Hand-over note after the visit to the spraying contractor.

They treat coffee and soy on land too steep or too wet for a tractor, and want a folding crop-spraying quadcopter that one person can unfold, fill and fly. We expect to sell 500 a year.

What they need:
- 35 L of liquid, 35 kg. Without battery and liquid the aircraft should weigh 32 kg.
- It flies on the packs they already own: 52 V, 29 Ah, 13 kg, dropped in from above. A pack's lower body passes a gap 216 mm wide. Above that it has a row of contacts on each side, 268 mm apart and good for 300 A each, and four sockets for 8 mm pins on a 268 by 140 mm rectangle. Two spring latches on each side of the lower body hold it in.
- No more than 11 kW in hover with a full tank.
- Folded without tools, it must lie on their trailer deck, 2.6 by 1.2 m.
- Up to 16 L/min in total, with the droplet size changed from the remote during flight.
- The remote shows what is left in the tank to the litre, also on a slope.
- The tank comes out by hand for rinsing between products.
- It follows the ground and sees obstacles by itself.
- It must refuse to start while an arm isn't locked.
- It works from 0 to 40 °C, lands on stubble, and is hosed down every evening. Electronics sealed to IP67.

Price: they compare us with imported machines, so we need to build it for about USD 5,500 without the battery. Processes and suppliers are open.

The designer's answer:

**What 80 kg asks of four rotors**

Aircraft 32 kg, battery 13 kg and liquid 35 kg make 80 kg, or 196 N per rotor in hover. I design the arms for twice that, 392 N, to leave room for gusts and turns.

Rotor size follows from the 11 kW. Ideal power is T·√(T/2ρA). I assume that the rotor reaches 0.7 of the ideal and that motor and controller together reach 0.85. Four 1.2 m rotors then draw 11.2 kW, which is over the limit; four of 1.4 m draw 9.6 kW. I take 1.4 m. The motors stand 1,640 mm apart across and 1,495 mm fore and aft, which leaves about 90 mm between blade tips.

The tank sits ahead of the rotors' centre and the battery behind it: 35 kg × 72 mm against 13 kg × 180 mm, which nearly cancel. With the tank empty, the battery shifts the balance by about 50 mm, and the rear rotors carry some 7% more than the average. A battery on top of a tank in the middle would shift nothing, but would block the filler.

Each motor is rolled 4° about its arm. That gives 196 N × sin 4° × 1.1 m = 15 N m of yaw per rotor, on top of its drag torque.

**An arm that folds without loading its latch**

The arm's root sees 392 N × 0.772 m = 303 N m. If the arm folded downward on a level pin, a latch 50 mm away would hold all of that, 6 kN, and a person would have to release it by hand. I set the hinge pin upright. Lift then goes into two bushes 50.6 mm apart, 6 kN each, and the latch holds the motor's reaction and the sideways pull of its 4° roll: (25 + 392 × sin 4° × 0.772) N m / 54.5 mm = 0.85 kN. Its lever passes centre behind a hardened 8 mm pin, and a sprung trigger keeps it shut. A magnet in the hook and a Hall switch in the fork report closure, so that an open lock blocks arming.

Front arms fold aft and rear arms forward. The front hinges lie 67 mm above the rear ones, so the 50 mm tubes pass with 17 mm between them. The arm is a bought carbon tube, 50 by 46 mm. At the sleeve's mouth it sees 392 N × 607 mm / 3,480 mm³ = 68 MPa.

The frame is a ladder: two 66 mm channels, two box cross beams and a smaller middle beam. A moulded carbon shell would weigh less, but the price decides for aluminium extrusions that are sawn and drilled. Forks, sleeves, locks and motor pods are each one shape for all four corners. At 2,000 a year that pays for die-casting sleeves, levers and pods in A380; the forks are milled from a U extrusion, because their gap must hold 0.2 mm of end play.

**Blades at nylon's price**

Eight blades make 4,000 a year. Hand-laid carbon would be lighter, but the price decides for moulded PA6-GF30. Each blade is a separate piece on its own pivot, so the mould is about 0.7 m long and not 1.4. At 2,500 rpm a blade pulls 0.27 kg × (262 rad/s)² × 0.29 m = 5.4 kN. Beside the eye that is 5.4 kN / (22 × 12 mm) = 20 MPa. A solid 12 mm section would cool slowly and form voids, so I mould a spar of about a third of the thickness and then the skin round it. A 12 mm steel sleeve bears the pull in double shear between hub and strap.

The motors are bought stator and magnet sets, rated 13 N m with 25 peak, that drive the blades directly. A 6202 bearing takes the thrust and a 6002 steadies the top. The speed controller lies on a finned cover under each motor.

**Liquid from tank to crop**

Nozzles on a boom fix the droplet size until someone changes them, and the boom would have to fold too. I use two spinning discs, 90 mm across, under the rear motors. Droplet size follows disc speed, up to 15,000 rpm or 71 m/s at the rim. But 8 L/min then takes 0.133 kg/s × (71 m/s)² = 670 W of a 500 W motor: full flow stops near 11,300 rpm, at the motor's rated 0.32 N m, or needs larger disc motors.

The tank is rotomoulded HDPE with a 3 mm wall. At 500 a year, a blow mould costs too much for each tank. A level probe misreads on a slope, so the tank stands on three 100 kg load cells. The rear one carries most, about 0.42 of 39 kg: 320 N at twice gravity, of its 981. HDPE grows: 240 mm × 0.00015/K × 40 K = 1.4 mm from the side cells to the rear one, and the frame 0.2 mm with it, so each stand can slide 1.5 mm along its pin. Three ball lock pins, two self-closing hose couplings and two screw-lock plugs come off by hand, and the tank lifts out with its pumps.

Each side has a magnet-coupled pump of 12 L/min, with no shaft seal to leak. At 8 L/min an 8 mm hose some 2.5 m long loses about 0.3 bar of the pump's 1 bar.

Hose, power leads and loom run through the hinge, round a moulded guide, and into a helix in the tube that gives the 45 mm the fold takes.

**Nose and legs**

The nose carries a forward radar, a scanning radar and the electronics; a terrain radar hangs from the rear leg brace. Hover shakes the frame at 21 to 28 Hz. A flat 2.5 mm tray with 3 kg about 84 mm beyond its bolts would bounce at some 34 Hz, so two channels run under it.

Each skid is one bent tube, 25 by 1.5 mm, in 6061-T6. At the 85 kg that the finished design comes to, a landing at twice gravity puts 417 N on a leg, 149 mm off its socket: 62 N m / 614 mm³ = 101 MPa, against a yield of 240. A landing on one skid doubles that, and must be worked out with its side load.

**Order of assembly**

Beams and forks are bolted in a jig, then guides, battery rails, skids and braces follow. Arms are pinned in and motors closed round their tubes. Electronics go up under the nose, and the cowl comes down with its radar plugged in. The tank goes in last. For service, an arm comes off at its power plug, its loom plug, its hinge pin and, at the rear, a hose union.

**Check against the brief**

- Payload: to be tested. On paper the motors just hover with 35 kg, as the line on power shows, and I estimate 37.5 L to the brim.
- Empty mass, 32 kg: missed. I estimate 36.8 kg; the aluminium frame and solid nylon blades are the price of the cost aim. Carbon for both would save only part of the 4.8 kg over, and cost more: would you pay for it, or accept the extra mass?
- Power: at the real 85 kg the same sum gives 10.5 kW, only 5% under the limit at 20 °C and on assumed efficiencies: not shown until a thrust stand gives them. At 28 turns a second, hover then takes 10.5 kW × 0.85 / 4 / (176 rad/s) = 12.7 N m of the motors' 13, which is almost no margin. So the motors must be larger, rated for gusts and turns at 40 °C. In that thinner air hover takes 10.5 kW × √(313/293) = 10.85 kW, and the electronics 0.07 kW, which leaves 0.4 kg for all the changes; what they add beyond that must be saved elsewhere, or hover passes 11 kW.
- Battery: the guides stand 216 mm apart and the four pins match. Where the latches sit isn't given, so their windows, and the fit, must be tried on a pack. The peak current is met on paper, and still to be tested: at 52 V two motors at 7 kW would draw 270 A, and with the other loads 284 A, of the 300 per row, and more as the pack's voltage sags; below 49 V it would pass 300. So I set the speed controllers to draw 130 A each at most, at some cost in peak thrust: on an empty pack, at 42 V, the other loads draw 14 × 52 / 42 = 17 A, and a row then carries 2 × 130 + 17 = 277 A.
- Trailer: met. With blades turned outward and in line with the arms it is 2.34 m long, and 0.81 m wide with the lock levers left open. No tools are needed.
- Handling by one person: to be tested.
- 16 L/min: the pumps give 24. Flow at the discs and droplet size are to be tested.
- Litre reading: to be tested. A 15° slope takes 39 kg × (1 − cos 15°) = 1.3 kg off it, which software must correct.
- Tank out by hand: met, as no pin, coupling or plug needs a tool.
- Ground following and obstacles: sensors are fitted; behaviour is to be tested.
- Start blocked by an open lock: switches are fitted on all four; the interlock is to be tested.
- 0 to 40 °C: the tank's growth is allowed for; the rest is to be tested.
- Stubble: to be tested. The runners arch 115 mm clear between the feet, but the terrain radar hangs 97 mm above the ground, so we must ask how tall their stubble is.
- IP67 and hosing down: to be tested. A supply socket on the hub board would have no seal of its own and would rely on potting and grease. So the supply comes in by a potted-in lead with a sealed plug, which is rated 12 A, where the whole board is fused at 6.3 A, and fits none of the board's sockets.
- USD 5,500: not costed. Sawn extrusions, moulded blades, the rotomoulded tank and shared corner parts serve it.

Two weak spots could bring the aircraft down, so they must go. The loom holes in the cross beams were estimated at 220 to 230 MPa at full yaw, against a yield of 240; the pierced walls are drawn 2.6 mm thick, and must be made as much thicker as a fatigue sum asks. In fast flight the bell's seat under the shaft's head works close to its fatigue limit; the bell has 6 mm ribs there, and the same sum must show whether it has to be thicker.

Weak spots that stay open: the nose and pumps have modes estimated at 51 to 62 Hz, inside or close to the blade-passing 42 to 56; the nose's posts and the pumps' brackets must be stiffened clear of that, and proved in a shaker run. The bond between a blade's two shots needs sectioned samples and a whirl stand. At the eye's edge the 20 MPa nearly triples, so creep and fatigue of the moist nylon must be worked out.

The larger motors and stiffer mounts are not in the model that follows. They and the open sums hold up its release, since a failure of motor, beam, bell or blade could drop the aircraft.

design.py (build123d, millimetres) builds the pieces and their assembly, and ends with product, the parts list, where each made piece names the folder of its shop programs. Its other words: bodies: what moves as one, the first standing still; joins: how the copies of a body hold; joints: a tree, each at 0 in the pose drawn; stops: copies that meet at the end of a range; springs: their two ends; cables: drawn only; order: each copy with the way it comes from, and how far; show: about six seconds of the product at work; carries: the load of its use; yearly: how many are made in a year; spec: the ratings, loads, sizes and flows of such a product; drives: what moves each axis; tools: tool points with their payload; balances: it walks, flies, swims or balances. Part 1 of 5:

FILE: design.py
"""Folding crop-spraying quadcopter, 35 L. x to port, y aft, z up."""
import math
from collections import defaultdict, namedtuple
from functools import cache

from build123d import *


SUB = Mode.SUBTRACT
X, Y, Z, O = Vector(1, 0, 0), Vector(0, 1, 0), Vector(0, 0, 1), Vector(0, 0, 0)
BOTH = RIDGES, HOLLOWS = (1, -1)
PITCH = {3: 0.5, 4: 0.7, 5: 0.8, 6: 1, 8: 1.25, 10: 1}  # M10 x 1 is for hose fittings

# ---- Frame
MID_Y, MID_Z, SLOPE = 27, 548, 6.5  # middle of the side beams, which fall toward the tail
BEAM_X, BEAM_L, BEAM_H, BEAM_W, BEAM_T = 183, 650, 66, 30, 4  # channel section
BEAM_BREAK = 0.4  # the chamfer outside its sawn ends
SPAN = 2 * (BEAM_X - BEAM_T)
CROSS_W, CROSS_H, CROSS_T, CROSS_BEAD, PORT_Y, PORT_Z = 44, 42, 1.6, 6, 16, 15  # section with four screw ports and a bead to tap
CROSS_WEB, CROSS_CORNER, CROSS_CHAMFER = 2.6, 11, 3  # the upright walls, thicker for the looms' holes, and the solid corner round each port
MIDDLE_S, MIDDLE_W, MIDDLE_H, MIDDLE_PORT = 67, 20, 32, 10
RAIL_S, RAIL_L, RAIL_T, RAIL_X, RAIL_OUT, RAIL_DROP, RAIL_R = 185, 156, 2.5, 108, 172, 60, 3
RAIL_BOLTS, CONTACT_X, CONTACT_L, CONTACT_BOLT = (-68, -22, 22, 68), 134, 122, 50
SEAT_Y, SEAT_SIZE, SEAT_PIN, LATCH_Y, LATCH_Z, LATCH_SIZE = 70, (14, 24), (8, 41), 45, -30, (30, 10)  # the battery stands on four pins and latches into four windows
CLIP_DY, CLIP_W, CLIP_LIP, CLIP_BOLTS, CLIP_FOOT, CLIP_GRIP = 139, 32, 12, (-44, -62), 22, 12
FUSES, FUSE_BOLT = ((116, MIDDLE_PORT, "Fuse holder"), (-116, MIDDLE_PORT, "Fuse holder"), (116, -MIDDLE_PORT, "Controller fuse holder")), 18  # beside the battery's slot, close to its sockets
BUS_X, BUS_Z, BUS_HALF, ARM_PLUG, PLUG_NOSE = 19.5, 9.5, 20, (12, 17, 22), (8, 13, 10)  # each arm's power leads plug into a boss of the battery's socket
UNION_AT, UNION_D, UNION_L, LOOM_PLUG_AT, LOOM_PLUG_L = (169, 150, 0), 17, 42, (177, 20), 46  # a rear arm's hose and loom part in the side beam
HOSE_D, BARB_D, BARB_L, HOSE_CLIPS, HOSE_T, HOSE_TAB = 12, 9, 16, (-196, -50), -6, 14  # every barb suits the hose's 8 mm bore and a 7 mm ear clamp

# ---- Hinge and lock, about the hinge pin
PIN_X, PIN_DY, PIN_DZ, ARM_ANGLE = 223, 258, 33.5, 38
FORK_BACK, FORK_WEB, FORK_H, FORK_Y = -40, 10, 72, (-32, 66)
FORK_RAW_GAP, FORK_GAP, FORK_LEAD, PAD_D, PAD_Z, PAD_STOCK = 57.4, 58.8, 1, 22, 28.3, 0.4  # gap and pads are milled, and leave the arm 0.2 of end play
FORK_PLAN = [(FORK_BACK, FORK_Y[0]), (6, FORK_Y[0], 12), (47, 22, 4), (12, FORK_Y[1], 4), (FORK_BACK, FORK_Y[1])]
CROSS_Y, NUT_Y, WAY_Y, WAY_D, SENSOR_Y = 42, -22, 1, 32, 43
GUIDE_AT, GUIDE_R, GUIDE_ARC, GUIDE_H, GUIDE_T, GUIDE_BOLT = (-8, -20), 30.5, 108, 38, 2.5, -25.5  # the hose folds round it at three diameters
PIN_D, BUSH_D, BUSH_FLANGE, PRESS = 12, 14, 1, 0.02  # m6 dowels go into holes reamed PRESS under size
OFFSET, TUBE_D, TUBE_BORE, TUBE_FROM, ARM_L = 18, 50, 46, 62, 772
CHEEK_IN, CHEEK_OUT, BULKHEAD, BULKHEAD_WAY, BARREL_R, SLEEVE_END = 21, 28, (52, 57), 38, 29, 165
CHEEK_FILLET = 4  # between the cheeks and the bulkhead
KNUCKLE_R, KNUCKLE_END, CHEEK_POCKET = 21, 23, 3  # the metal beside and behind each bush, and how deep each cheek is cored out; both lie under the fork
LOCK_PIN, LEVER_PIN, TRIGGER_PIN = (22, 54.5), (46, 56), (76, 2.5)  # the trigger's is on the lever
LEVER_T, LEVER_HUB, TRIGGER_T = 7, 20.7, 7
SPRING_Y, SPRING_X, SPRING_D, SPRING_WIRE, SPRING_FREE = 11, (54, 74), 7, 1.2, 24  # 37 N as fitted: the trigger's tail starts at 5 N and lets go at 9
BARB_AT, BARB_DEPTH, BARB_RAKE, BARB_PLAY = (0.2, -9.4), 3, 15, 0.4  # on the trigger; its face is undercut
HOOK_FACE, HOOK_BACK, SHANK, SETTER_Y, MAGNET_Y = -28.6, -37, (-6.1, -18.6), LOCK_PIN[1] - LEVER_PIN[1], -9.5  # on the lever
FOLD, LEVER_OPEN, TRIGGER_OPEN = 90 + ARM_ANGLE, 57, 20.5  # the lever frees the arm from 30 degrees on, and stops on the sleeve's grommet, short of the cowl

# ---- Landing gear
LEG_D, LEG_T, LEG_R, LEG_X, LEG_SPLAY, LEG_NECK = 25, 1.5, 50, 167, 12, 72
LEG_S, KNEES = (-246, 230), ((-430, 135), (419, 122))
FOOT_X, FOOT_R, FOOT_L, FOOT_Y, FOOT_BOLT, HUMP_X, HUMP_Z = 266, 24, 84, (-333, 316), 18, 246, 128
FOOT_BORE = LEG_D - 0.5  # the screws squeeze the rubber onto the tube
SOCKET_L, SOCKET_D, SOCKET_EAR, SOCKET_BOLT = 46, 32, 23, 20
BRACE_D, BRACE_T, BRACE_Z, BRACE_GAP, TEE_BOLT, BRACE_BOLT, TEE_SEATS = 18, 1.5, (324, 228), 16, 24, 34, (16.5, 14)
RADAR_L, RADAR_D, RADAR_DROP, HANGER_T = 130, 86, 88, 8

# ---- Motor, about its axis at the height of the tube
DRUM_R, DRUM_FLAT, DECK, NECK_END, NECK_W, TUBE_END, SPLIT, CAST, DRAFT = 66, 58, 41, -134, 46, -70, 0.4, 2.5, 2
NECK_TOP, TOWER_TOP, FLOOR, FIN, CANT = 31, 58, -30, 5, 4  # each motor is rolled about its tube, for yaw
CLAMP_BOLTS = [(x, s * y) for x, y in ((-124, 38), (-73, 38), (30, 38)) for s in BOTH]
HEAD_BOLTS, BUMPER_BOLT, LAMP_BOLT, ESC_BOLT, DRAIN, PHASE_WAY = [(x, s * 41) for x in (-22, 15) for s in BOTH], (22, 27), (-121, 12), 38, (-57, 22), (-49.5, 16)
SADDLES, LINER_BORE, LINER_L, LINER_LIP = ((NECK_END, -126), (-78, -71)), 43, 72, 1.5  # the clamp closes on a lined tube
COLLAR_R, COLLAR_END = 29, -139
CRUSH, SADDLE_STOCK, LAND_D = 0.04, 0.4, 10  # the screws draw the halves onto six lands; each bored saddle then pinches the tube by CRUSH
POD_GASKET_T, POD_GASKET_W, WEEP_D, WEEPS = 1, 2.7, 4, [(x, s * y) for x, y in ((0, 47), (-103, 39)) for s in BOTH]  # it drains at its low side in either roll
PHASE_D, PHASE_R, PHASE_PLUG_X, PHASE_PITCH, PHASE_PLUG = 5.5, 3.9, 8, 8, (26, 22, 11)
DOWEL_X, DOWEL_D, DOWEL_L, ROOT_RIVET_X, ROOT_RIVET_D = -103.5, 4, 12, 85, 4  # a dowel in the cover, between the saddles, and a rivet in the sleeve set the motor's roll and reach
TOWER_W, EARTH_AT = 38, (-100, 45)  # the screw in the tower's side is the pod's earthing point
CARRIER_D, CARRIER_L, CARRIER_PCD, SHAFT_D = 76, 39, 58, 15
SHOULDER_D, SHOULDER_H, KEY_W, KEY_L, KEY_R, KEY_TURN, KEY_SUNK = 80, 6, 4, 32, 35.5, 45, 2  # the stator's stop, and a key that clocks it to carrier and deck
BELL_R, BELL_TOP, RING_TOP, RING_BORE, VANES, BELL_STOCK = 69, 90, 80, 130, 14, 0.5
RIM_BORE, RIM_L, RIM_TIGHT, RIM_PIN = 124, 6, 0.08, (3, 6)  # the magnet ring is shrunk onto the bell's rim, and pinned
BELL_RIB, BELL_FILLET = 6, 3  # a rib ties each screw boss to the bell's hub, whose root is rounded
SLOT_D, SLOT_R, SLOT_H = 25, 72, 6  # the cooling slots: their cutter, how near its centre comes to the axis, and their height
HUB_T, HUB_BOLT, PIVOT, ROOT_R, ROOT_T, WASHER_T, STRAP_T, POST_D = 11, (20, 11), 46, 18, 12, 1, 5, 36
PIVOT_D, DISC_SPRING, PEG_D, PEG_L = 12, 1.2, 10, 4.5  # the disc spring as fitted; free it is 1.6 high
POST_L = ROOT_T + 2 * WASHER_T + DISC_SPRING
PIVOT_HEAD, PIVOT_SUNK, PIVOT_TIGHT = (15, 2.5), 3, 0.03  # the sleeve is pressed through the hub up to its head, and enters the strap
EYE_D, EYE_L = 14, 10  # the steel bush in the blade's eye
# Blade sections: radius from the pivot, leading and trailing edge, pitch angle, height, thickness, camber, and how fast the tail thins.
# Their bulk lies near the nose, and they are stiff enough in twist to stay free of flutter to 3,300 rpm with the nylon moist
BLADE = [(4, 16, -16, 0, 0, 11.2, 0, 0.5), (14, 16.3, -16.3, 0, 0, 11.2, 0, 0.5), (24, 17, -17.5, 0.8, 0.1, 11.1, 0.1, 0.55), (45, 22, -25, 5, 0.8, 10.4, 1, 0.9),
         (80, 33, -45, 11, 2, 9, 3, 1.5), (120, 39, -55, 14, 4, 8.2, 4.5, 1.75), (175, 40, -56, 14, 6, 7.8, 5, 1.75), (250, 37, -52, 12, 8, 7.2, 4.5, 1.75), (330, 34, -46, 11, 9, 6.5, 4, 1.75),
         (410, 30, -40, 10, 8, 5.7, 3.3, 1.75), (490, 27, -33, 9, 5, 4.9, 2.6, 1.75), (560, 22, -28, 8, 0, 4, 2, 1.75), (615, 13, -25, 7, -7, 3.1, 1.4, 1.75), (655, -4, -24, 6, -15, 2, 0.6, 1.75)]
BLADE_EDGE, BLADE_STOPS, HANDS = 0.8, (-126.4, 128.2), {1: "CCW", -1: "CW"}
# A blade is moulded in two shots of the same nylon, a spar and then the skin round it, so that no wall passes 4.5
SPAR_SHARE, SPAR_MARGIN, SPAR_RUNOUT, SPAR_TIP = 0.35, 3, 4, 530  # its share of the thickness; it ends short of the edges, and where the blade is 4 thick
SPAR_BOSS, GATE_FLAT = 19, 1  # round the eye the spar is as thick as the root; the skin is gated on a flat behind the eye

# ---- Atomizer, under the rear motors
STEM_X, STEM_D, STEM_TOP, STEM_END, STEM_FLOOR, STEM_PCD, DISC_D, VALVE_X = -10, 48, -128, -278, 22, 51, 90, 68
FIN_TIP = FLOOR - FIN
HEAD_TOP, HEAD_X, HEAD_FLANGE, HEAD_FLOOR = FIN_TIP - 5, (-36, 50), 4.4, 4
HEAD_HALF, HEAD_FUSE = 32, (22, -100)  # the round cap in its side is the atomizer's fuse

# ---- Nose and tail
WALL, VALLEY, RECESS_Y, NOSE_FOOT, COWL_SILL = 2.5, 668, -438, 510, 621
BLEND, RIB_BLEND, SHUT_OFF = 1.2, 0.8, 3.5  # in all mouldings: the radius of inside corners and of rib roots, and the lean of edges where the mould's halves shut on each other
DOME_Y, DOME_Z, DOME_R, DOME_H = -372, 757, 47, 118
TRAY_T, TRAY_FRONT, TRAY_BOLTS = 2.5, -412, (-120, 120)
BOARD_AT, BOARD_L, BOARD_W, BOARD_T, BOARD_BOLT, BOARD_LIFT = (0, -349), 126, 56, 1.6, (36, 9.5), 10
SUPPLY_LEAD, SUPPLY_CORE = 46, (2, 1.9)  # where the supply's lead leaves the potting, and the board's holes for its two cores: half their pitch, and their diameter
SUPPLY_PLUG_X, SUPPLY_PLUG = -24, (54, 16, 16)  # its plug lies on the potting, between the two rows of sockets
KEEL_X, KEEL_W, KEEL_H, KEEL_T, KEEL_Y, KEEL_GRIP = BOARD_BOLT[0], 20, 20, 2, (-402, -251), 16  # two channels under the tray, bolted through both edges of the cross beam
NOSE_ROOT = MID_Y - PIN_DY - CROSS_Y
PILLARS = [(s * KEEL_X, y) for y in (-395, -308) for s in BOTH]  # the cowl stands on the keels
COWL_POST_T, COWL_POST_BOLT, LUG_Y, VALLEY_RIB = 8, 9, 60, (1.8, 8)  # and on two posts over their bolts; a lug at each rear corner is screwed to the fork
CHEEK_SCREW, WING_H, WING_SPAN, CLINCH_D = (118, 548), 22, (-17, 30), 5.4  # each cheek is screwed to a wing of the tray
TRAY_Z = MID_Z + PIN_DZ - CROSS_H / 2
PILLAR_L = VALLEY - WALL - TRAY_Z
COWL_POST_H = PILLAR_L - CROSS_H
HOOD_BOLTS, HOOD_PILLAR = [(s * 25, DOME_Y) for s in BOTH], 85
HOOD_W, HOOD_LEAN, TIE_AT = 113, 0.02, (-348, 738)  # a spacer between the hood's side screws braces it under the radar
MAST_AT, MAST_H, MAST_FLOOR, MAST_BOLTS, MAST_FOOT_X = (168, -255), 81, 3.8, (8, 40), -8
MAST_WAY, COWL_END_X = 67, 152  # the cowl's opening round a mast, at its foot, and the end of its rear wall
MAST_Z = MID_Z + PIN_DZ + FORK_H / 2
MAST_FOOT_Z = MID_Z + (MID_Y - MAST_AT[1]) * math.tan(math.radians(SLOPE)) + BEAM_H / 2 / math.cos(math.radians(SLOPE))  # the top of the side beam
POT_WALL, POT_GAP, POT_COVER = 1, 2, 4  # the board is potted in a box, up to the collars of its sealed sockets
COMPUTER_AT, CONVERTER_AT, LAMP_AT, LOOM_X, LOOM_D, LOOM_Y = (111, -337), (-108, -338), (66, -385), 95, 19, -306.5
CAMERA_Y, STALK_BOLT = -396, 8
BAY_X, BAY_END, SURROUND_FROM, SURROUND_TOP, SURROUND_BOLTS, SURROUND_X = 167, 290, 82, 57, (125, 268), 160

# ---- Tank
TANK_WALL, TANK_TOP, TANK_FRONT, SHOULDER, NECK_AT, NECK_D, NECK_Z, TANK_BLEND = 3, 758, -153, 610, (66, -28), 188, 806, 6
RECESS_W, RECESS_DEPTH, SLOPE_Z, SLOPE_RUN = 116, 10, 335, 0.62  # the flow meter lies in a recess of the front, which slopes back under it
COLUMN_X, LEVEL_MARKS, LEVEL_Y, LEVEL_SIZE = 122, (333, 379), (-68, -12), (3, 0.7)  # moulded marks for 4 and 6 L
NECK_BORE, NECK_LEAD, RAMP_R, RAMP_Z, RAMP_FLANK, RAMP_HALF, RAMP_RUN = 152, 24, 99, -17, 15, 18, 11  # a moulded thread of four short starts
CELL_X, CELL_S, CELL_BOLT, CELL_FLANGE, CELL_T, CELL_POST, CELL_PIN_Z, CELL_PIN_D = 165, -178, 18, 4, 8, 9, 14.5, 5
STAND_W, STAND_BACK, STAND_NOTCH, STAND_LEAD = 40, 18, 12, 1  # each stand reaches back from its load cell to the tank's waist
BOSS_D, BOSS_L, STAND_L, STAND_FLOAT, METER_Z, OUTLET, PROBE_Z, SUMP_FLOOR, PLUG_Y = 22, 16, 14, 1.5, (385, 455), (-95, 216), 275, 190, -56
MANIFOLD_Y, MANIFOLD_L, PUMP_X, LID_TURN = -125, 120, 98, -36
BRACKET_T, BRACKET_W, BRACKET_Y, BRACKET_BOLTS, PUMP_BOLT = 3, 36, (-49, 69), ((0, -3), (0, 58), (-42, 58)), 41  # each pump stands on a plate, and that on three bosses of the tank's sloping wall
MANIFOLD_D, MANIFOLD_SEAT, FILTER_ROOM, FILTER_D, FILTER_SEAT = 44, 14, 27, 22, 6
PORT_D, PORT_L, PLUG_D, PLUG_PITCH, PLUG_L = 32, 16, 24, 1.5, 12  # for the filter's plug and the drain's
INLET_D, INLET_L, INLET_GAP, INLET_RING, INLET_GROOVES = 22, 22, 1.6, (18, 2.5), (-10, -16)  # the pump's inlet floats in the manifold on two O-rings
GASKET_T, GASKET_FITTED = 2, 1.6
STUB_D, COUPLING_D, COUPLING_L, COUPLING_TURN, TANK_PLUG_L = 12, 22, 27, 37, 36  # hoses and leads come off the flow meter by hand


# ---------------------------------------------------------------- shapes that many pieces use
def sin(a):
    return math.sin(math.radians(a))


def cos(a):
    return math.cos(math.radians(a))


def tan(a):
    return math.tan(math.radians(a))


def polar(r, a):
    return r * cos(a), r * sin(a)


def point(frame, *p):
    """A point of that frame, in the frame that holds it."""
    return (frame * Location(Vector(*p))).position


def way(frame, v):
    return point(frame, v) - frame.position


def facing(at, z, x=None):
    return Location(Plane(Vector(at), x_dir=x, z_dir=Vector(z)))


def rounded_path(corners, radii, closed):
    """Lines and tangent arcs through the corners."""
    stops = []
    for i, (b, r) in enumerate(zip(corners, radii)):
        if not r:
            stops.append((b, None, b))
            continue
        u, v = (corners[i - 1] - b).normalized(), (corners[(i + 1) % len(corners)] - b).normalized()
        half = u.get_angle(v) / 2
        stops.append((b + u * (r / tan(half)), b + (u + v).normalized() * (r / sin(half) - r), b + v * (r / tan(half))))
    edges = []
    for i, (a, mid, b) in enumerate(stops):
        if mid is not None:
            edges.append(Edge.make_three_point_arc(a, mid, b))
        following = stops[(i + 1) % len(stops)][0]
        if (closed or i + 1 < len(stops)) and (following - b).length > 1e-5:
            edges.append(Edge.make_line(b, following))
    return Wire(edges)


def outline(points, plane=Plane.XY):
    """A face from corners (x, y) or (x, y, radius)."""
    if sum(a[0] * b[1] - b[0] * a[1] for a, b in zip(points, points[1:] + points[:1])) < 0:
        points = points[::-1]
    return Face(rounded_path([plane.from_local_coords(p[:2]) for p in points], [p[2] if len(p) > 2 else 0 for p in points], True))


def oblong(x0, x1, y0, y1, r=0):
    return [(x0, y0, r), (x1, y0, r), (x1, y1, r), (x0, y1, r)]


def mirrored(half):
    """The corners of a half outline, and their images across x = 0."""
    return half + [(-p[0], *p[1:]) for p in half[::-1] if p[0]]


def ring_of(d, x=0, y=0, sides=24):
    return [(x + polar(d / 2, 360 * k / sides)[0], y + polar(d / 2, 360 * k / sides)[1]) for k in range(sides)]


def block(x0, x1, y0, y1, z0, z1):
    return Solid.make_box(abs(x1 - x0), abs(y1 - y0), abs(z1 - z0), Plane((min(x0, x1), min(y0, y1), min(z0, z1))))


def prism(points, z0, z1, draft=0):
    """The outline at z0, carried to z1; with draft it narrows on the way."""
    if not draft:
        return Pos(0, 0, z0) * Solid.extrude(outline(points), Z * (z1 - z0))
    solid = Solid.extrude_taper(outline(points), Z * abs(z1 - z0), draft)
    return Pos(0, 0, z0) * (solid if z1 > z0 else solid.mirror(Plane.XY))


def rod(d, a, b, end=None):
    """A cylinder from a to b, or a cone that is "end" across at b."""
    a, b = Vector(a), Vector(b)
    plane = Plane(a, z_dir=b - a)
    return Solid.make_cylinder(d / 2, (b - a).length, plane) if end is None else Solid.make_cone(d / 2, end / 2, (b - a).length, plane)


def post(d, x, y, z0, z1, draft=0):
    return rod(d, (x, y, z0), (x, y, z1), d - 2 * abs(z1 - z0) * tan(draft) if draft else None)


def spun(profile, angle=360):
    """Corners (r, z) or (r, z, radius), turned about z."""
    return Solid.revolve(outline(profile, Plane.XZ), angle, Axis.Z)


def turned(profile):
    with BuildPart() as part:
        revolve(outline(profile, Plane.XZ), Axis.Z)
    return part.part


def faceted(facets, radius, inset=0):
    """The convex body behind facets (point, outward normal), with round edges; inset gives the same body less a wall."""
    core = block(-900, 900, -900, 900, -900, 1500)
    for at, normal in facets:
        normal = Vector(normal).normalized()
        core = core.split(Plane(Vector(at) - normal * radius, z_dir=normal), Keep.BOTTOM)
    return core.offset_3d([], radius - inset, kind=Kind.ARC)


def creases(solid, sense=0):
    """The edges at which its faces meet at an angle: all of them, or its RIDGES, or its HOLLOWS."""
    normals = defaultdict(list)
    for face in solid.faces():
        for edge in face.edges():
            if edge.length > 0.01:
                normals[edge].append(face.normal_at(edge @ 0.5))
    return [edge for edge, pair in normals.items() if pair[0].get_angle(pair[-1]) > 3 and sense * pair[0].cross(pair[-1]).dot(edge % 0.5) >= 0]


def floored(solid, radius):
    """With round edges at its lowest face."""
    return solid.fillet(radius, solid.faces().sort_by(Axis.Z)[0].edges())


def sides(*facets):
    """Each facet, and its image across x = 0."""
    return [tuple(Vector(s * v.X, v.Y, v.Z) for v in map(Vector, facet)) for facet in facets for s in BOTH]


Bore = namedtuple("Bore", "at along d depth kind", defaults=["through"])  # kind: through, drilled (blind), reamed, tapped (right through), blind (tapped)


def bored(holes):
    """What drills, reamers and taps take away."""
    out = []
    for at, along, d, depth, kind in holes:
        if kind == "blind":
            core, deep = (d - PITCH[d]) / 2, depth + 3 * PITCH[d]
            out.append(facing(at, along) * spun([(0, -0.5), (d / 2, -0.5), (d / 2, depth), (core, depth), (core, deep), (0, deep + 0.6 * core)]))
        elif kind == "drilled":
            out.append(facing(at, along) * spun([(0, -0.5), (d / 2, -0.5), (d / 2, depth), (0, depth + 0.3 * d)]))
        else:
            out.append(rod(d, Vector(at) - along * 0.5, Vector(at) + along * (depth + 0.5)))
    return out


# ---------------------------------------------------------------- frames
BEAM = Pos(0, MID_Y, MID_Z) * Rot(-SLOPE, 0, 0)
CORNERS = {"front left": (1, -1), "front right": (-1, -1), "rear left": (1, 1), "rear right": (-1, 1)}
FORK = {c: facing((sx * PIN_X, MID_Y + sy * PIN_DY, MID_Z - sy * PIN_DZ), Z * sx * sy, X * sx) for c, (sx, sy) in CORNERS.items()}
HINGE = {c: at * Rot(0, 0, ARM_ANGLE) for c, at in FORK.items()}
MOTOR = {c: facing(point(at, ARM_L, OFFSET, 0), Z * cos(CANT) - way(at, Y) * sin(CANT), way(at, X)) for c, at in HINGE.items()}
CLIP = {c: facing((sx * (PIN_X + OFFSET), MID_Y + sy * CLIP_DY, MID_Z + sy * PIN_DZ), Z * sy, X * sx) for c, (sx, sy) in CORNERS.items()}
CLIP_BACK = BEAM_X - PIN_X - OFFSET
LOCK_IN_FORK = point(Rot(0, 0, ARM_ANGLE), *LOCK_PIN, 0)
NORMAL = way(BEAM, Z)
MIDDLE = Pos(point(BEAM, 0, MIDDLE_S, 0))  # the middle beam stands upright


# ---------------------------------------------------------------- frame
BEAM_SECTION = [(BEAM_X - BEAM_W, BEAM_H / 2), (BEAM_X, BEAM_H / 2), (BEAM_X, -BEAM_H / 2), (BEAM_X - BEAM_W, -BEAM_H / 2), (BEAM_X - BEAM_W, BEAM_T - BEAM_H / 2),
                (BEAM_X - BEAM_T, BEAM_T - BEAM_H / 2), (BEAM_X - BEAM_T, BEAM_H / 2 - BEAM_T), (BEAM_X - BEAM_W, BEAM_H / 2 - BEAM_T)]
FORK_BOLTS = [(y, s * PORT_Z) for y in (CROSS_Y - PORT_Y, CROSS_Y + PORT_Y, NUT_Y) for s in BOTH]


def beam_holes(side):
    def web(frame, p, d, kind="through"):
        return Bore(point(BEAM.inverse() * frame, *p), -X, d, BEAM_T, kind)

    holes = [web(MIDDLE, (BEAM_X, 0, s * MIDDLE_PORT), 5.5) for s in BOTH]
    for c in ("front left", "rear left"):
        holes += [web(FORK[c], (FORK_BACK, y, z), 6.6) for y, z in FORK_BOLTS]
        holes += [web(FORK[c], (FORK_BACK, WAY_Y, 0), WAY_D), web(FORK[c], (FORK_BACK, SENSOR_Y, 0), 8)]
        holes += [web(CLIP[c], (CLIP_BACK, 0, z), 4, "tapped") for z in CLIP_BOLTS]
    holes += [Bore(Vector(BEAM_X, s, HOSE_T - HOSE_TAB), -X, 4, BEAM_T, "tapped") for s in HOSE_CLIPS]
    holes += [Bore(Vector(BEAM_X, s, t - HOSE_TAB), -X, 4, BEAM_T, "tapped") for s, t in (UNION_AT[1:], LOOM_PLUG_AT)]
    holes += [Bore(point(BEAM.inverse(), MAST_AT[0] + MAST_FOOT_X, MAST_AT[1], MAST_FOOT_Z), way(BEAM.inverse(), -Z), 4, BEAM_T, "tapped")]
    under = [(s + e * SOCKET_EAR, 5.5) for s in LEG_S for e in BOTH] + [(RAIL_S + RAIL_BOLTS[0], 5.5)]
    holes += [Bore(Vector(LEG_X, s, -BEAM_H / 2), Z, d, BEAM_T) for s, d in under]
    top = [(CELL_X, CELL_S + s * CELL_BOLT) for s in BOTH] + [(SURROUND_X, s) for s in SURROUND_BOLTS]
    holes += [Bore(Vector(x, s, BEAM_H / 2), -Z, 4, BEAM_T, "tapped") for x, s in top]
    return [h._replace(at=Vector(side * h.at.X, h.at.Y, h.at.Z), along=Vector(side * h.along.X, h.along.Y, h.along.Z)) for h in holes]


def side_beam(side):
    with BuildPart() as part:
        extrude(outline([(side * x, z) for x, z in BEAM_SECTION], Plane.XZ), BEAM_L / 2, both=True)
        outside = [e for e in part.edges().filter_by(Plane.XZ) if abs(e.center().X) > BEAM_X - BEAM_T / 2 or abs(e.center().Z) > BEAM_H / 2 - BEAM_T / 4]
        chamfer(outside, BEAM_BREAK)
        add(bored(beam_holes(side)), mode=SUB)
    return part.part


def make_left_beam():
    return side_beam(1)


def make_right_beam():
    return side_beam(-1)


def cross_section():
    y, z = CROSS_W / 2 - CROSS_WEB, CROSS_H / 2 - CROSS_T
    in_y, in_z = CROSS_W / 2 - CROSS_CORNER, CROSS_H / 2 - CROSS_CORNER
    quarter = [(y, in_z), (in_y + CROSS_CHAMFER, in_z), (in_y, in_z + CROSS_CHAMFER), (in_y, z)]
    bead = [(-6, -z), (-4, CROSS_BEAD - CROSS_H / 2), (4, CROSS_BEAD - CROSS_H / 2), (6, -z)]
    void = quarter + [(-a, b) for a, b in quarter[::-1]] + [(-a, -b) for a, b in quarter] + bead + [(a, -b) for a, b in quarter[::-1]]
    return oblong(-CROSS_W / 2, CROSS_W / 2, -CROSS_H / 2, CROSS_H / 2), [void] + [ring_of(5, a * PORT_Y, b * PORT_Z) for a in BOTH for b in BOTH]


CROSS_HOLES = [Bore(Vector(x, 0, -CROSS_H / 2), Z, 4, CROSS_BEAD, "tapped") for x in (*TRAY_BOLTS, -KEEL_X, KEEL_X)] + [Bore(Vector(s * LOOM_X, -CROSS_W / 2, 0), Y, LOOM_D, CROSS_W) for s in BOTH]
KEEL_BOLTS = [(s * KEEL_X, e * KEEL_GRIP) for s in BOTH for e in BOTH]
CROSS_HOLES += [Bore(Vector(x, y, -CROSS_H / 2), Z, 4.5, CROSS_H) for x, y in KEEL_BOLTS]
CROSS_TAPS = [Bore(Vector(s * SPAN / 2, a * PORT_Y, b * PORT_Z), X * -s, 6, 15, "tapped") for s in BOTH for a in BOTH for b in BOTH]


def make_cross_beam():
    rim, voids = cross_section()
    with BuildPart() as part:
        extrude(outline(rim, Plane.YZ), SPAN / 2, both=True)
        for void in voids:
            extrude(outline(void, Plane.YZ), SPAN / 2, both=True, mode=SUB)
        add(bored(CROSS_HOLES + CROSS_TAPS), mode=SUB)
    return part.part


def middle_section():
    half = [(8, 5.5), (-3, 5.5), (-4.6, 7), (-4.6, 14), (-8, 14)]
    void = half + [(y, -z) for y, z in half[::-1]]
    return oblong(-MIDDLE_W / 2, MIDDLE_W / 2, -MIDDLE_H / 2, MIDDLE_H / 2), [void] + [ring_of(4.2, 0, s * MIDDLE_PORT) for s in BOTH]


MIDDLE_WAY = 155
MIDDLE_HOLES = [Bore(Vector(s * MIDDLE_WAY, -MIDDLE_W / 2, 0), Y, LOOM_D, MIDDLE_W) for s in BOTH]
MIDDLE_TAPS = [Bore(Vector(s * SPAN / 2, 0, b * MIDDLE_PORT), X * -s, 5, 12, "tapped") for s in BOTH for b in BOTH]
MIDDLE_TAPS += [Bore(Vector(x + e * FUSE_BOLT, MIDDLE_W / 2, z), -Y, 4, 7.5, "blind") for x, z, _ in FUSES for e in BOTH]
MIDDLE_TAPS += [Bore(Vector(e * CELL_BOLT, 0, MIDDLE_H / 2), -Z, 4, 10.5, "tapped") for e in BOTH]


def make_middle_beam():
    rim, voids = middle_section()
    with BuildPart() as part:
        extrude(outline(rim, Plane.YZ), SPAN / 2, both=True)
        for void in voids:
            extrude(outline(void, Plane.YZ), SPAN / 2, both=True, mode=SUB)
        add(bored(MIDDLE_HOLES + MIDDLE_TAPS), mode=SUB)
    return part.part


RAIL_HOLES = [(LEG_X, y, 5.5) for y in RAIL_BOLTS] + [(CONTACT_X, s * y, d) for y, d in ((CONTACT_BOLT, 4.5), (SEAT_Y, 5.5)) for s in BOTH]
LATCHES = [oblong(s * LATCH_Y - LATCH_SIZE[0] / 2, s * LATCH_Y + LATCH_SIZE[0] / 2, LATCH_Z - LATCH_SIZE[1] / 2, LATCH_Z + LATCH_SIZE[1] / 2, 2) for s in BOTH]


def make_battery_rail():
    """The shelf that carries a contact strip and two seats, with an apron that guides the battery and takes its spring latches."""
    section = [(RAIL_OUT + 1, 0), (RAIL_OUT + 1, RAIL_T), (RAIL_X, RAIL_T, RAIL_R + RAIL_T), (RAIL_X, -RAIL_DROP), (RAIL_X + RAIL_T, -RAIL_DROP), (RAIL_X + RAIL_T, 0, RAIL_R)]
    with BuildPart() as part:
        extrude(outline(section, Plane.XZ), RAIL_L / 2, both=True)
        add([post(d, x, y, -1, 4) for x, y, d in RAIL_HOLES], mode=SUB)
        for window in LATCHES:
            extrude(outline(window, Plane.YZ.offset(RAIL_X)), RAIL_T + 1, both=True, mode=SUB)
    return part.part


BATTERY_SEAT = [(0, 0), (SEAT_SIZE[0] / 2, 0), (SEAT_SIZE[0] / 2, SEAT_SIZE[1]), (SEAT_PIN[0] / 2, SEAT_SIZE[1]), (SEAT_PIN[0] / 2, SEAT_PIN[1] - 4), (SEAT_PIN[0] / 2 - 2, SEAT_PIN[1]), (0, SEAT_PIN[1])]
SEAT_TAP = Bore(O, Z, 5, 12, "blind")


def make_battery_seat():
    """Its pin finds the battery before the blades do, and its shoulder takes the weight off them."""
    with BuildPart() as part:
        add(spun(BATTERY_SEAT))
        add(bored([SEAT_TAP]), mode=SUB)
    return part.part


WHIP_AT, WHIP_SEAT = (0, 10), 5.4  # the rubber grips the 6 mm stem


def make_arm_clip():
    """About the folded tube, which snaps between its lips; 80 Shore A."""
    r, lip = TUBE_D / 2 + 0.05, 52
    with BuildPart() as part:
        with BuildSketch(Plane.XZ):
            Circle(r + CLIP_LIP)
            Polygon((CLIP_BACK, -70), (CLIP_BACK + CLIP_FOOT, -70), (CLIP_BACK + CLIP_FOOT + 2, -32), (-18, -18), (-18, 20), (-44, 2), (-46, -32), (CLIP_BACK, -32), align=None)
            with Locations((WHIP_AT[0], 30)):
                Rectangle(18, 18)
            Circle(r, mode=SUB)
            Polygon((0, 0), polar(70, -lip), (70, 0), polar(70, lip), align=None, mode=SUB)
        extrude(amount=CLIP_W / 2, both=True)
        add([rod(6, (CLIP_BACK - 1, 0, z), (-25, 0, z)) for z in CLIP_BOLTS], mode=SUB)
        add([rod(10, (CLIP_BACK + CLIP_GRIP - 1, 0, z), (-25, 0, z)) for z in CLIP_BOLTS], mode=SUB)
        add([post(WHIP_SEAT, WHIP_AT[0], s * WHIP_AT[1], 29, 40) for s in BOTH], mode=SUB)
    return part.part


# ---------------------------------------------------------------- hinge and lock
FORK_ROOT = FORK_BACK + FORK_WEB
FORK_LEG = [(FORK_BACK, FORK_H / 2), (49, FORK_H / 2), (49, FORK_RAW_GAP / 2), (FORK_ROOT + 2, FORK_RAW_GAP / 2), (FORK_ROOT, FORK_RAW_GAP / 2 - 2)]
FORK_SECTION = [(x, -z) for x, z in FORK_LEG] + FORK_LEG[::-1]
FORK_FACED, FORK_MOUTH = FORK_ROOT + 8, [Vector(p[:2]) for p in FORK_PLAN[2:4]]
FORK_PINS = [Bore(Z * FORK_H / 2, -Z, PIN_D, FORK_H, "reamed"), Bore(LOCK_IN_FORK + Z * FORK_H / 2, -Z, 8 - PRESS, FORK_H, "reamed")]
FORK_TAPS = {s: [Bore(Vector(FORK_BACK + FORK_WEB / 2, y, s * FORK_H / 2), Z * -s, 4, 9, "blind") for y in (*MAST_BOLTS, LUG_Y)] for s in BOTH}
FORK_PORTS = {s: [Bore(Vector(x, y, s * FORK_H / 2), Z * -s, 4, (FORK_H - FORK_GAP) / 2, "tapped") for x, y in ((8, 21), (19, 30))] for s in BOTH}  # for a bracket; two screws close the upper pair
FORK_WEB_HOLES = [Bore(Vector(FORK_BACK, y, z), X, 6.6, FORK_WEB) for y, z in FORK_BOLTS] + [Bore(Vector(FORK_BACK, SENSOR_Y, 0), X, 6.6, FORK_WEB), Bore(Vector(FORK_BACK, GUIDE_BOLT, 0), X, 4, FORK_WEB, "tapped")]


def make_hinge_fork():
    along = (FORK_MOUTH[1] - FORK_MOUTH[0]).normalized()
    mouth = Plane(FORK_MOUTH[0], x_dir=along.cross(Z), z_dir=-along)
    lead = [(-FORK_LEAD, FORK_GAP / 2), (1, FORK_GAP / 2 + FORK_LEAD + 1)]
    with BuildPart() as part:
        extrude(outline(FORK_SECTION, Plane.XZ), 100, both=True)
        extrude(outline(FORK_PLAN), FORK_H, both=True, mode=Mode.INTERSECT)
        add(block(FORK_FACED, 60, -100, 100, -FORK_GAP / 2, FORK_GAP / 2), mode=SUB)
        extrude(outline(lead + [(x, -z) for x, z in lead[::-1]], mouth), 100, both=True, mode=SUB)
        add(bored(FORK_PINS + FORK_TAPS[1] + FORK_TAPS[-1] + FORK_PORTS[1] + FORK_PORTS[-1] + FORK_WEB_HOLES + [Bore(Vector(FORK_BACK, WAY_Y, 0), X, WAY_D, FORK_WEB)]), mode=SUB)
    return part.part


GUIDE_FOOT = 3
GUIDE_HOLE = Bore(Vector(FORK_ROOT, GUIDE_BOLT, 0), X, 4.5, GUIDE_FOOT)


def guide_moulding():
    """A curved shell round the hinge pin, on a web and a foot; hose and leads lie on it when the arm is folded."""
    lean, half, inner = GUIDE_H / 2 * tan(0.6), GUIDE_H / 2, GUIDE_R - GUIDE_T
    shell = [(GUIDE_R, 0), (GUIDE_R - lean, half), (inner + lean, half), (inner, 0), (inner + lean, -half), (GUIDE_R - lean, -half)]
    tip = Vector(GUIDE_AT) + polar(inner, GUIDE_ARC - 3)
    brace = [(FORK_ROOT + 1.5, GUIDE_AT[1]), GUIDE_AT, (tip.X, tip.Y), (FORK_ROOT + GUIDE_FOOT + 1, -14), (FORK_ROOT + 1.5, -17.6)]
    with BuildPart() as part:
        add(Pos(GUIDE_AT) * spun(shell, GUIDE_ARC))
        add([Pos(GUIDE_AT) * spun(oblong(0, inner + 1, -GUIDE_T / 2, GUIDE_T / 2), GUIDE_ARC), prism(brace, -GUIDE_T / 2, GUIDE_T / 2)])
        add([prism(oblong(FORK_ROOT, FORK_ROOT + GUIDE_FOOT, -31, -17, 0.6), 0, s * 7, 0.6) for s in BOTH])
        add(post(PIN_D + 0.3, 0, 0, -GUIDE_T, GUIDE_T), mode=SUB)
        for s in BOTH:  # draft on the shell's ends
            add([Pos(GUIDE_AT) * Rot(0, 0, a) * Rot(-e * s * 1, 0, 0) * block(inner - 0.5, GUIDE_R + 1, 0, -e * 3, 0, s * (half + 1)) for a, e in ((0, 1), (GUIDE_ARC, -1))], mode=SUB)
    return part.part


def make_cable_guide():
    with BuildPart() as part:
        add(guide_moulding())
        add(bored([GUIDE_HOLE]), mode=SUB)
    return part.part


ALONG_TUBE = facing((0, OFFSET, 0), X, Y)
TUBE_SEAT = TUBE_D + 0.1
SLEEVE_PINS = [Bore(Z * PAD_Z, -Z, BUSH_D, 2 * PAD_Z, "reamed"), Bore(Vector(*LEVER_PIN, CHEEK_OUT), -Z, 6 - PRESS, 2 * CHEEK_OUT, "reamed")]
ROOT_RIVET = Bore(Vector(ROOT_RIVET_X, OFFSET - BARREL_R, 0), Y, ROOT_RIVET_D + 0.1, BARREL_R - TUBE_BORE / 2)


def knuckle_gap():
    """The room between the cheeks, which a slide forms: rounded into the bulkhead, with a seat for the grommet and a bay for the lever."""
    def room(end, radius):
        near, far = (CHEEK_IN + (BULKHEAD[0] + 8 - x) * tan(0.5) for x in (end, -30))
        return Solid.extrude(outline([(end, near, radius), (-30, far), (-30, -far), (end, -near, radius)], Plane.XZ.offset(30)), Y * 110)

    seat = ALONG_TUBE * post(BULKHEAD_WAY + 2.4, 0, 0, BULKHEAD[0] - 8, BULKHEAD[0], 1)
    return united(room(BULKHEAD[0], CHEEK_FILLET), room(BULKHEAD[0] + 8, 0) & block(-40, 80, 47, 90, -40, 40), seat)


def sleeve_core():
    return ALONG_TUBE * spun([(0, BULKHEAD[0]), (BULKHEAD_WAY / 2, BULKHEAD[0]), (BULKHEAD_WAY / 2 + 0.15, BULKHEAD[1]), (23.85, BULKHEAD[1]), (24.8, SLEEVE_END), (0, SLEEVE_END)])


def sleeve_casting():
    """The cheeks run on along the barrel in one sweep, and their corners are blended into it; they are wide round the bushes, and cored out toward the lock."""
    run_out = [(56, -11.5, 14), (70, 0, 30), (100, OFFSET - 6, 3), (100, OFFSET + 6, 3), (BULKHEAD[1] + 1, 2 * OFFSET, 6)]
    stop = LOCK_PIN[0] + 3.7
    cheek = [(-KNUCKLE_END, -KNUCKLE_R - 4, KNUCKLE_R - 1), *run_out, (BULKHEAD[1] + 1, 67, 11), (stop, 66, 4), (stop, KNUCKLE_R, 14), (-KNUCKLE_END, KNUCKLE_R, KNUCKLE_R - 1)]
    pocket = floored(prism([(17, -3, 5), (48, 1, 5), (48, 46, 5), (stop + 5, 46, 5), (stop + 5, KNUCKLE_R - 4, 12), (17, KNUCKLE_R - 7, 4)], CHEEK_OUT + 0.5, CHEEK_OUT - CHEEK_POCKET, 8), 1.5)
    barrel = [(0, BULKHEAD[0] + 1), (BARREL_R - 1.5, BULKHEAD[0] + 1), (BARREL_R, BULKHEAD[1] + 1.5, 3), (BARREL_R, 105), (27, 108), (27, 148), (29.5, 151), (29.5, SLEEVE_END - 1), (28.5, SLEEVE_END), (0, SLEEVE_END)]
    blend = [(42, 45.5), (31.7, 57, 12), (BARREL_R + 0.3, 84), (BARREL_R + 0.3, 104), (42, 104)]
    lip, low = (sum(v) for v in zip(LEVER_PIN, TRIGGER_PIN, BARB_AT, (-0.1, BARB_PLAY)))
    catch = [(111, 40), (117, 40), (117, low + (lip - 117) * tan(BARB_RAKE), 0.5), (lip, low, 0.5), (lip, 52.6, 1), (111, 52.6, 1)]
    with BuildPart() as part:
        add([prism(cheek, 0, s * CHEEK_OUT, 1) for s in BOTH])
        add(ALONG_TUBE * spun(blend) & block(0, 110, -40, OFFSET, -40, 40), mode=SUB)
        add([post(PAD_D, 0, 0, s * (CHEEK_OUT - 1), s * (PAD_Z + PAD_STOCK), 5) for s in BOTH])
        add([knuckle_gap(), pocket, pocket.mirror(Plane.XY)], mode=SUB)
        add(ALONG_TUBE * spun(barrel))
        add([prism(catch, 0, s * 14.5, 1) for s in BOTH])
        add(sleeve_core(), mode=SUB)
    return part.part


def make_arm_sleeve():
    with BuildPart() as part:
        add(sleeve_casting())
        add(ALONG_TUBE * post(TUBE_SEAT, 0, 0, TUBE_FROM, SLEEVE_END + 1), mode=SUB)
        add([post(PAD_D + 2, 0, 0, s * PAD_Z, s * (PAD_Z + 1)) for s in BOTH], mode=SUB)
        add(bored(SLEEVE_PINS + [ROOT_RIVET]), mode=SUB)
    return part.part


HINGE_PIN = [(0, 0.1 - FORK_H), (PIN_D / 2 - 0.6, 0.1 - FORK_H), (PIN_D / 2 - 0.02, 1.1 - FORK_H), (PIN_D / 2 - 0.02, 0), (8.5, 0), (8.5, 1.2), (7, 2.2), (0, 2.2)]
HINGE_PIN_TAP = Bore(Z * (0.1 - FORK_H), Z, 8, 14, "blind")
HINGE_PIN_CORE = Bore(HINGE_PIN_TAP.at, Z, 8 - PITCH[8], 62, "drilled")


def make_hinge_pin():
    with BuildPart() as part:
        add(spun(HINGE_PIN))
        add(bored([HINGE_PIN_TAP, HINGE_PIN_CORE]), mode=SUB)
    return part.part


LEVER_HOLES = [Bore(Z * LEVER_HUB, -Z, 6.1, 2 * LEVER_HUB, "reamed"), Bore(Vector(*TRIGGER_PIN, LEVER_T), -Z, 4, LEVER_T - 0.5, "tapped"),
               Bore(Vector(HOOK_BACK, SETTER_Y, 0), X, 5, HOOK_FACE - HOOK_BACK, "tapped"), Bore(Vector(HOOK_BACK, MAGNET_Y, 0), X, 4.1, 3, "drilled")]

def lever_casting():
    """The hook draws behind the fork's lock pin, 3.6 degrees past centre, with a set screw that takes up the play; its shank limits the opening.
    A spur shields the trigger's tail on the side of the tube: what snags there pulls on the lever, and so draws the barb in."""
    spur = [(100, -4.2, 14), (116, 1.3, 30), (136, -3.3, 1.2), (136.6, 0, 1.2), (115.5, 4.8, 33), (100, -0.6, 10), (89.5, -0.3, 1)]
    spine = [(HOOK_FACE, 4.5, 1), (HOOK_BACK, 4.5, 2.5), (HOOK_BACK, SHANK[1], 6), (-20, SHANK[1], 20), (-9, -11, 4), (5, -3.5, 4), (84, -3.5), *spur, (100, 12, 30), (118, 21, 40), (133, 22, 1.5), (133, 26, 1.5), (117, 25, 40), (98, 16, 30),
             (90, 8, 3), (82, 17.3, 3), (48, 17.3, 3), (40, 10, 5), (-6, 8, 5), (-14, SHANK[0], 4), (HOOK_FACE, SHANK[0], 2.5)]
    guard = [(122, 21.9, 1), (132.4, 22.5, 1), (132.4, 25.5, 1), (122, 24.9, 1)]
    x, (a, b) = SPRING_X[0], (SPRING_Y + s * (SPRING_D / 2 + 0.3) for s in (-1, 1))
    seat = [(x - 4, a - 2.1, 1), (x + 4, a - 2.1, 0.6), (x + 4, a, 0.6), (x, a, 0.4), (x, b, 0.4), (x + 4, b, 0.6), (x + 4, b + 2.1, 0.6), (x - 4, b + 2.1, 1)]
    with BuildPart() as part:
        for s in BOTH:
            add(prism(spine, 0, s * LEVER_T, 1))
            add(post(14, 0, 0, 0, s * LEVER_HUB, 1.5))
            add(prism(oblong(7.6, 45, -0.5, 6, 2.5), s * (LEVER_T + 1), s * 1.5, 3), mode=SUB)
            add([post(5.4, 0, 0, s * LEVER_HUB, 0, 1), *(post(3.6, *at, s * (LEVER_T + 1), s * 1.5, 3) for at in ((-9.4, -5.4), (86, 3)))], mode=SUB)
            add(prism(oblong(-31, -19.5, SHANK[1] + 3.6, SHANK[0] - 3.6, 2.5), s * (LEVER_T + 1), s * 2, 3), mode=SUB)
        add([prism(guard, LEVER_T - 1, 14, 1), prism(seat, LEVER_T - 1, 14, 1)])
        add(prism(oblong(48, 82, -1, 13, 3), -LEVER_T - 1, 0.5, 3), mode=SUB)
    return part.part


def make_lock_lever():
    with BuildPart() as part:
        add(lever_casting())
        add(bored(LEVER_HOLES), mode=SUB)
    return part.part


def make_lock_trigger():
    """Its barb lies under the catch of the sleeve until a finger pulls it toward the lever; a pull on the lever draws it deeper."""
    x, root = BARB_AT
    plan = [(-5, -5, 3), (x, -5.2, 0.4), (x, root, 0.3), (x - BARB_DEPTH, root + BARB_DEPTH * tan(BARB_RAKE), 0.3), (1, -13, 1), (5, -12, 2), (6, -4, 2), (24, -5, 14), (40, 0.5, 30), (59, -4, 1.2), (59.5, -0.8, 1.2), (39.5, 4.1, 32),
            (23, -1, 12), (6, 1, 3), (1.4, 12.2, 1.5), (-2, 12.2, 0.6), (-2, 4.6, 0.5), (-5, 3, 2)]
    y = SPRING_Y - TRIGGER_PIN[1]
    with BuildPart() as part:
        for s in BOTH:
            add(prism(plan, 0, s * TRIGGER_T / 2, 1))
            add(post(5.3, 0, 0, s * TRIGGER_T / 2, 0, 0.5), mode=SUB)
        add(rod(4.2, (-1, y, 0), (-5, y, 0), 3.2))
    return part.part


def make_trigger_spring():
    return turned(oblong(SPRING_D / 2 - SPRING_WIRE, SPRING_D / 2, 0, SPRING_X[1] - SPRING_X[0]))


# ---------------------------------------------------------------- landing gear
def skid_corners(side=1):
    ends = [point(BEAM, LEG_X, s, -BEAM_H / 2) for s in LEG_S]
    necks = [p - NORMAL * LEG_NECK for p in ends]
    knees = [Vector(LEG_X + math.hypot(y - p.Y, z - p.Z) * tan(LEG_SPLAY), y, z) for p, (y, z) in zip(necks, KNEES)]
    runner = [(FOOT_X, -416, FOOT_R), (FOOT_X, -270, FOOT_R), (HUMP_X, -182, HUMP_Z), (HUMP_X, 153, HUMP_Z), (FOOT_X, 248, FOOT_R), (FOOT_X, 401, FOOT_R)]
    return [Vector(side * p.X, p.Y, p.Z) for p in [ends[0], necks[0], knees[0], *map(Vector, runner), knees[1], necks[1], ends[1]]]


def skid_holes(side):
    corners, tees = skid_corners(side), [tee_frame(side, end) for end in (0, 1)]
    holes = [Bore(p - NORMAL * SOCKET_BOLT + X * LEG_D / 2, -X, 5.5, LEG_D) for p in (corners[0], corners[-1])]
    return holes + [Bore(point(tee, 0, -LEG_D / 2, s * TEE_BOLT), way(tee, Y), 4.5, LEG_D) for tee in tees for s in BOTH]


def skid(side):
    corners = skid_corners(side)
    path = rounded_path(corners, [0] + [LEG_R] * (len(corners) - 2) + [0], False)
    with BuildPart() as part:
        with BuildSketch(Plane(corners[0], z_dir=-NORMAL)):
            Circle(LEG_D / 2)
            Circle(LEG_D / 2 - LEG_T, mode=SUB)
        sweep(path=path)
        add(bored(skid_holes(side)), mode=SUB)
    return part.part


def make_left_skid():
    return skid(1)


def make_right_skid():
    return skid(-1)


def socket_section():
    r = SOCKET_D / 2
    half = [polar(r, a) for a in range(0, 61, 10)] + [(6, math.sqrt(r * r - 36))] + [(polar(6, a)[0], SOCKET_EAR + polar(6, a)[1]) for a in range(0, 76, 15)] + [(0, SOCKET_EAR + 6)]
    return mirrored([(x, -y) for x, y in half[:0:-1]] + half), [ring_of(LEG_D + 0.3, sides=48)] + [ring_of(5.6, 0, s * SOCKET_EAR) for s in BOTH]


SOCKET_HOLES = [Bore(Vector(SOCKET_D / 2, 0, -SOCKET_BOLT), -X, 5.5, SOCKET_D)]


def make_leg_socket():
    with BuildPart() as part:
        with BuildSketch():
            Circle(SOCKET_D / 2)
            SlotCenterToCenter(2 * SOCKET_EAR, 12, rotation=90)
            Circle(LEG_D / 2 + 0.15, mode=SUB)
            with Locations((0, SOCKET_EAR), (0, -SOCKET_EAR)):
                Circle(2.8, mode=SUB)
        extrude(amount=-SOCKET_L)
        add(bored(SOCKET_HOLES), mode=SUB)
    return part.part


def tee_frame(side, end):
    """On the leg's axis, z up the leg, x toward the brace."""
    corners = skid_corners(side)
    neck, knee = (corners[1], corners[2]) if end == 0 else (corners[-2], corners[-3])
    up = (neck - knee).normalized()
    inward = X * -side
    return facing(knee + up * ((BRACE_Z[end] - knee.Z) / up.Z), up, inward - up * inward.dot(up))


def brace_length(end):
    return round(2 * (tee_frame(1, end).position.X - BRACE_GAP))


def brace_holes(end):
    return [Bore(Vector(BRACE_D / 2, 0, s * (tee_frame(1, end).position.X - BRACE_BOLT)), -X, 4.5, BRACE_D) for s in BOTH]


def cross_brace(end):
    with BuildPart() as part:
        with BuildSketch():
            Circle(BRACE_D / 2)
            Circle(BRACE_D / 2 - BRACE_T, mode=SUB)
        extrude(amount=brace_length(end) / 2, both=True)
        add(bored(brace_holes(end)), mode=SUB)
    return part.part


def make_front_brace():
    return cross_brace(0)


def make_rear_brace():
    return cross_brace(1)


TEE_BRANCH = facing(O, (cos(LEG_SPLAY), 0, sin(LEG_SPLAY)), Y)
TEE_BOLTS = [(0, TEE_BOLT, TEE_SEATS[0]), (0, -TEE_BOLT, TEE_SEATS[0]), (*polar(BRACE_BOLT, LEG_SPLAY), TEE_SEATS[1])]


def tee_bores():
    return [post(LEG_D + 0.1, 0, 0, -40, 40), TEE_BRANCH * post(BRACE_D + 0.1, 0, 0, 0, 50)]


def tee_half(side):
    """Three screws pass through both halves, and through leg and brace."""
    with BuildPart() as part:
        add(spun([(0, -38), (14, -38), (16, -35), (16, 35), (14, 38), (0, 38)]))
        add(TEE_BRANCH * spun([(0, 0), (12.2, 0), (12.2, 44), (10.5, 47), (0, 47)]))
        add([rod(11, (x, side * (seat - 4.5), z), (x, side * seat, z), 10) for x, z, seat in TEE_BOLTS])
        add([*tee_bores(), block(-50, 60, side * SPLIT, -side * 30, -50, 50)], mode=SUB)
        add([rod(4.4, (x, side * (seat - 6), z), (x, side * seat, z), 4.6) for x, z, seat in TEE_BOLTS], mode=SUB)
    return part.part


def make_tee_half_a():
    return tee_half(1)


def make_tee_half_b():
    return tee_half(-1)


def make_foot_half():
    grooves = [p for y in (-28, -17, 17, 28) for p in ((FOOT_R, y - 2, 1), (FOOT_R - 3, y - 1.2), (FOOT_R - 3, y + 1.2), (FOOT_R, y + 2, 1))]
    profile = [(FOOT_BORE / 2, -FOOT_L / 2), (17, -FOOT_L / 2), (FOOT_R, 6 - FOOT_L / 2, 4), *grooves, (FOOT_R, FOOT_L / 2 - 6, 4), (17, FOOT_L / 2), (FOOT_BORE / 2, FOOT_L / 2)]
    with BuildPart() as part:
        add(facing(O, Y, X) * spun(profile))
        add(block(-30, 30, -50, 50, SPLIT, -30), mode=SUB)
        add([post(4.5, s * FOOT_BOLT, 0, 0, 8) for s in BOTH], mode=SUB)
        add([prism([(s * x, y, r) for x, y, r in oblong(FOOT_BOLT - 4.5, 35, -4.5, 4.5, 4)], 7, 30) for s in BOTH], mode=SUB)
    return part.part


HANGER_PLAN = [(-14, -14, 8), (-9, -20, 8), (-9, -RADAR_DROP - 22, 8), (9, -RADAR_DROP - 22, 8), (9, -20, 8), (14, -14, 8), (14, 9, 6), (8, 14), (8, 23, 2), (-8, 23, 2), (-8, 14), (-14, 9, 6)]
HANGER_BOLTS, HANGER_SLIT, HANGER_CLAMP = (-RADAR_DROP - 12, -RADAR_DROP + 12), 1.5, 17
HANGER_HOLES = [Bore(Vector(8, HANGER_CLAMP, HANGER_T / 2), -X, 4.5, 8 - HANGER_SLIT / 2), Bore(Vector(-8, HANGER_CLAMP, HANGER_T / 2), X, 4, 8 - HANGER_SLIT / 2, "tapped")]


def hanger_blank():
    with BuildPart() as part:
        extrude(outline(HANGER_PLAN), HANGER_T)
        add([post(BRACE_D + 0.05, 0, 0, -1, 9), block(-HANGER_SLIT / 2, HANGER_SLIT / 2, 0, 30, -1, 9)], mode=SUB)
    return part.part


HANGER_HOLES += [Bore(Vector(0, y, HANGER_T), -Z, 4.5, HANGER_T) for y in HANGER_BOLTS]


def make_radar_hanger():
    with BuildPart() as part:
        add(hanger_blank())
        add(bored(HANGER_HOLES), mode=SUB)
    return part.part


# ---------------------------------------------------------------- motor
def front_flat(up, inset=0):
    """What lies beyond the drum's flat front, which leans by the draft."""
    return Pos(DRUM_FLAT + 1 - inset, 0, 0) * Rot(0, -up * DRAFT, 0) * block(0, 40, -70, 70, -70, 70)


def neck_plan(x0, x1, inset):
    return oblong(x0, x1, inset - NECK_W, NECK_W - inset, 4 if inset else 10)


def clamp_bosses(floor, half):
    """Those of the neck: they stand from the floor to the split, and run into its walls."""
    neck = [[(a, math.copysign(b, y), r) for a, b, r in oblong(x - half - 12 * (x < -100), x + half, abs(y) - half, 60, half - 1)] for x, y in CLAMP_BOLTS[:4]]
    return [prism(plan, floor, -math.copysign(2, floor), 1) for plan in neck]


def clamp_bays(z0, z1):
    """The room between the saddles of the tube, and the one that opens into the drum."""
    spans = [(a[1], b[0]) for a, b in zip(SADDLES, SADDLES[1:])] + [(SADDLES[-1][1], -20)]
    return [prism(neck_plan(x0, x1, CAST), z0, z1, DRAFT) for x0, x1 in spans]


def collar(up):
    """Half a ring at the neck's end, which widens the main saddle."""
    half = Pos(COLLAR_END, 0, 0) * Rot(0, up * DRAFT, 0) * block(0, 20, -40, 40, -40, 40) & block(-150, -120, -40, 40, up * SPLIT, up * 40)
    return rod(2 * COLLAR_R, X * (COLLAR_END - 1), X * (NECK_END + 2)) & half


def saddle(up=0):
    """As bored in the upper or the lower half, or as cast."""
    return rod(TUBE_D - 2 * SADDLE_STOCK * (not up), (COLLAR_END - 1, 0, -up * CRUSH), (TUBE_END + 1, 0, -up * CRUSH))


def housing_room():
    with BuildPart() as part:
        add(post(2 * (DRUM_R - CAST), 0, 0, -1, DECK - 4, DRAFT))
        add(front_flat(1, CAST), mode=SUB)
        add(clamp_bays(-1, NECK_TOP - CAST))
        add(clamp_bosses(NECK_TOP - 1, 5.5), mode=SUB)
        add(prism(oblong(-109.5, TUBE_END - 11.5, 3 - TOWER_W, TOWER_W - 3, 5), NECK_TOP - CAST - 1, TOWER_TOP - CAST, DRAFT))
        add(saddle())
        add(prism(oblong(SADDLES[1][0] - 6, TUBE_END + 4, -4, 4, 2), 10, NECK_TOP - CAST - 0.1, 3))
    return part.part


CARRIER_BOLTS = [polar(CARRIER_PCD / 2, 45 + 90 * k) for k in range(4)]
EARTH_TAP = Bore(Vector(EARTH_AT[0], TOWER_W - (EARTH_AT[1] - NECK_TOP + 1) * tan(DRAFT), EARTH_AT[1]), Vector(0, -cos(DRAFT), -sin(DRAFT)), 4, 7, "tapped")
HOUSING_HOLES = ([Bore(Vector(x, y, SPLIT), Z, 5, 12, "blind") for x, y in CLAMP_BOLTS] + [EARTH_TAP]
                 + [Bore(Vector(DRUM_FLAT + 1 - BUMPER_BOLT[1] * tan(DRAFT), s * BUMPER_BOLT[0], BUMPER_BOLT[1]), -X, 4, 12, "tapped") for s in BOTH])
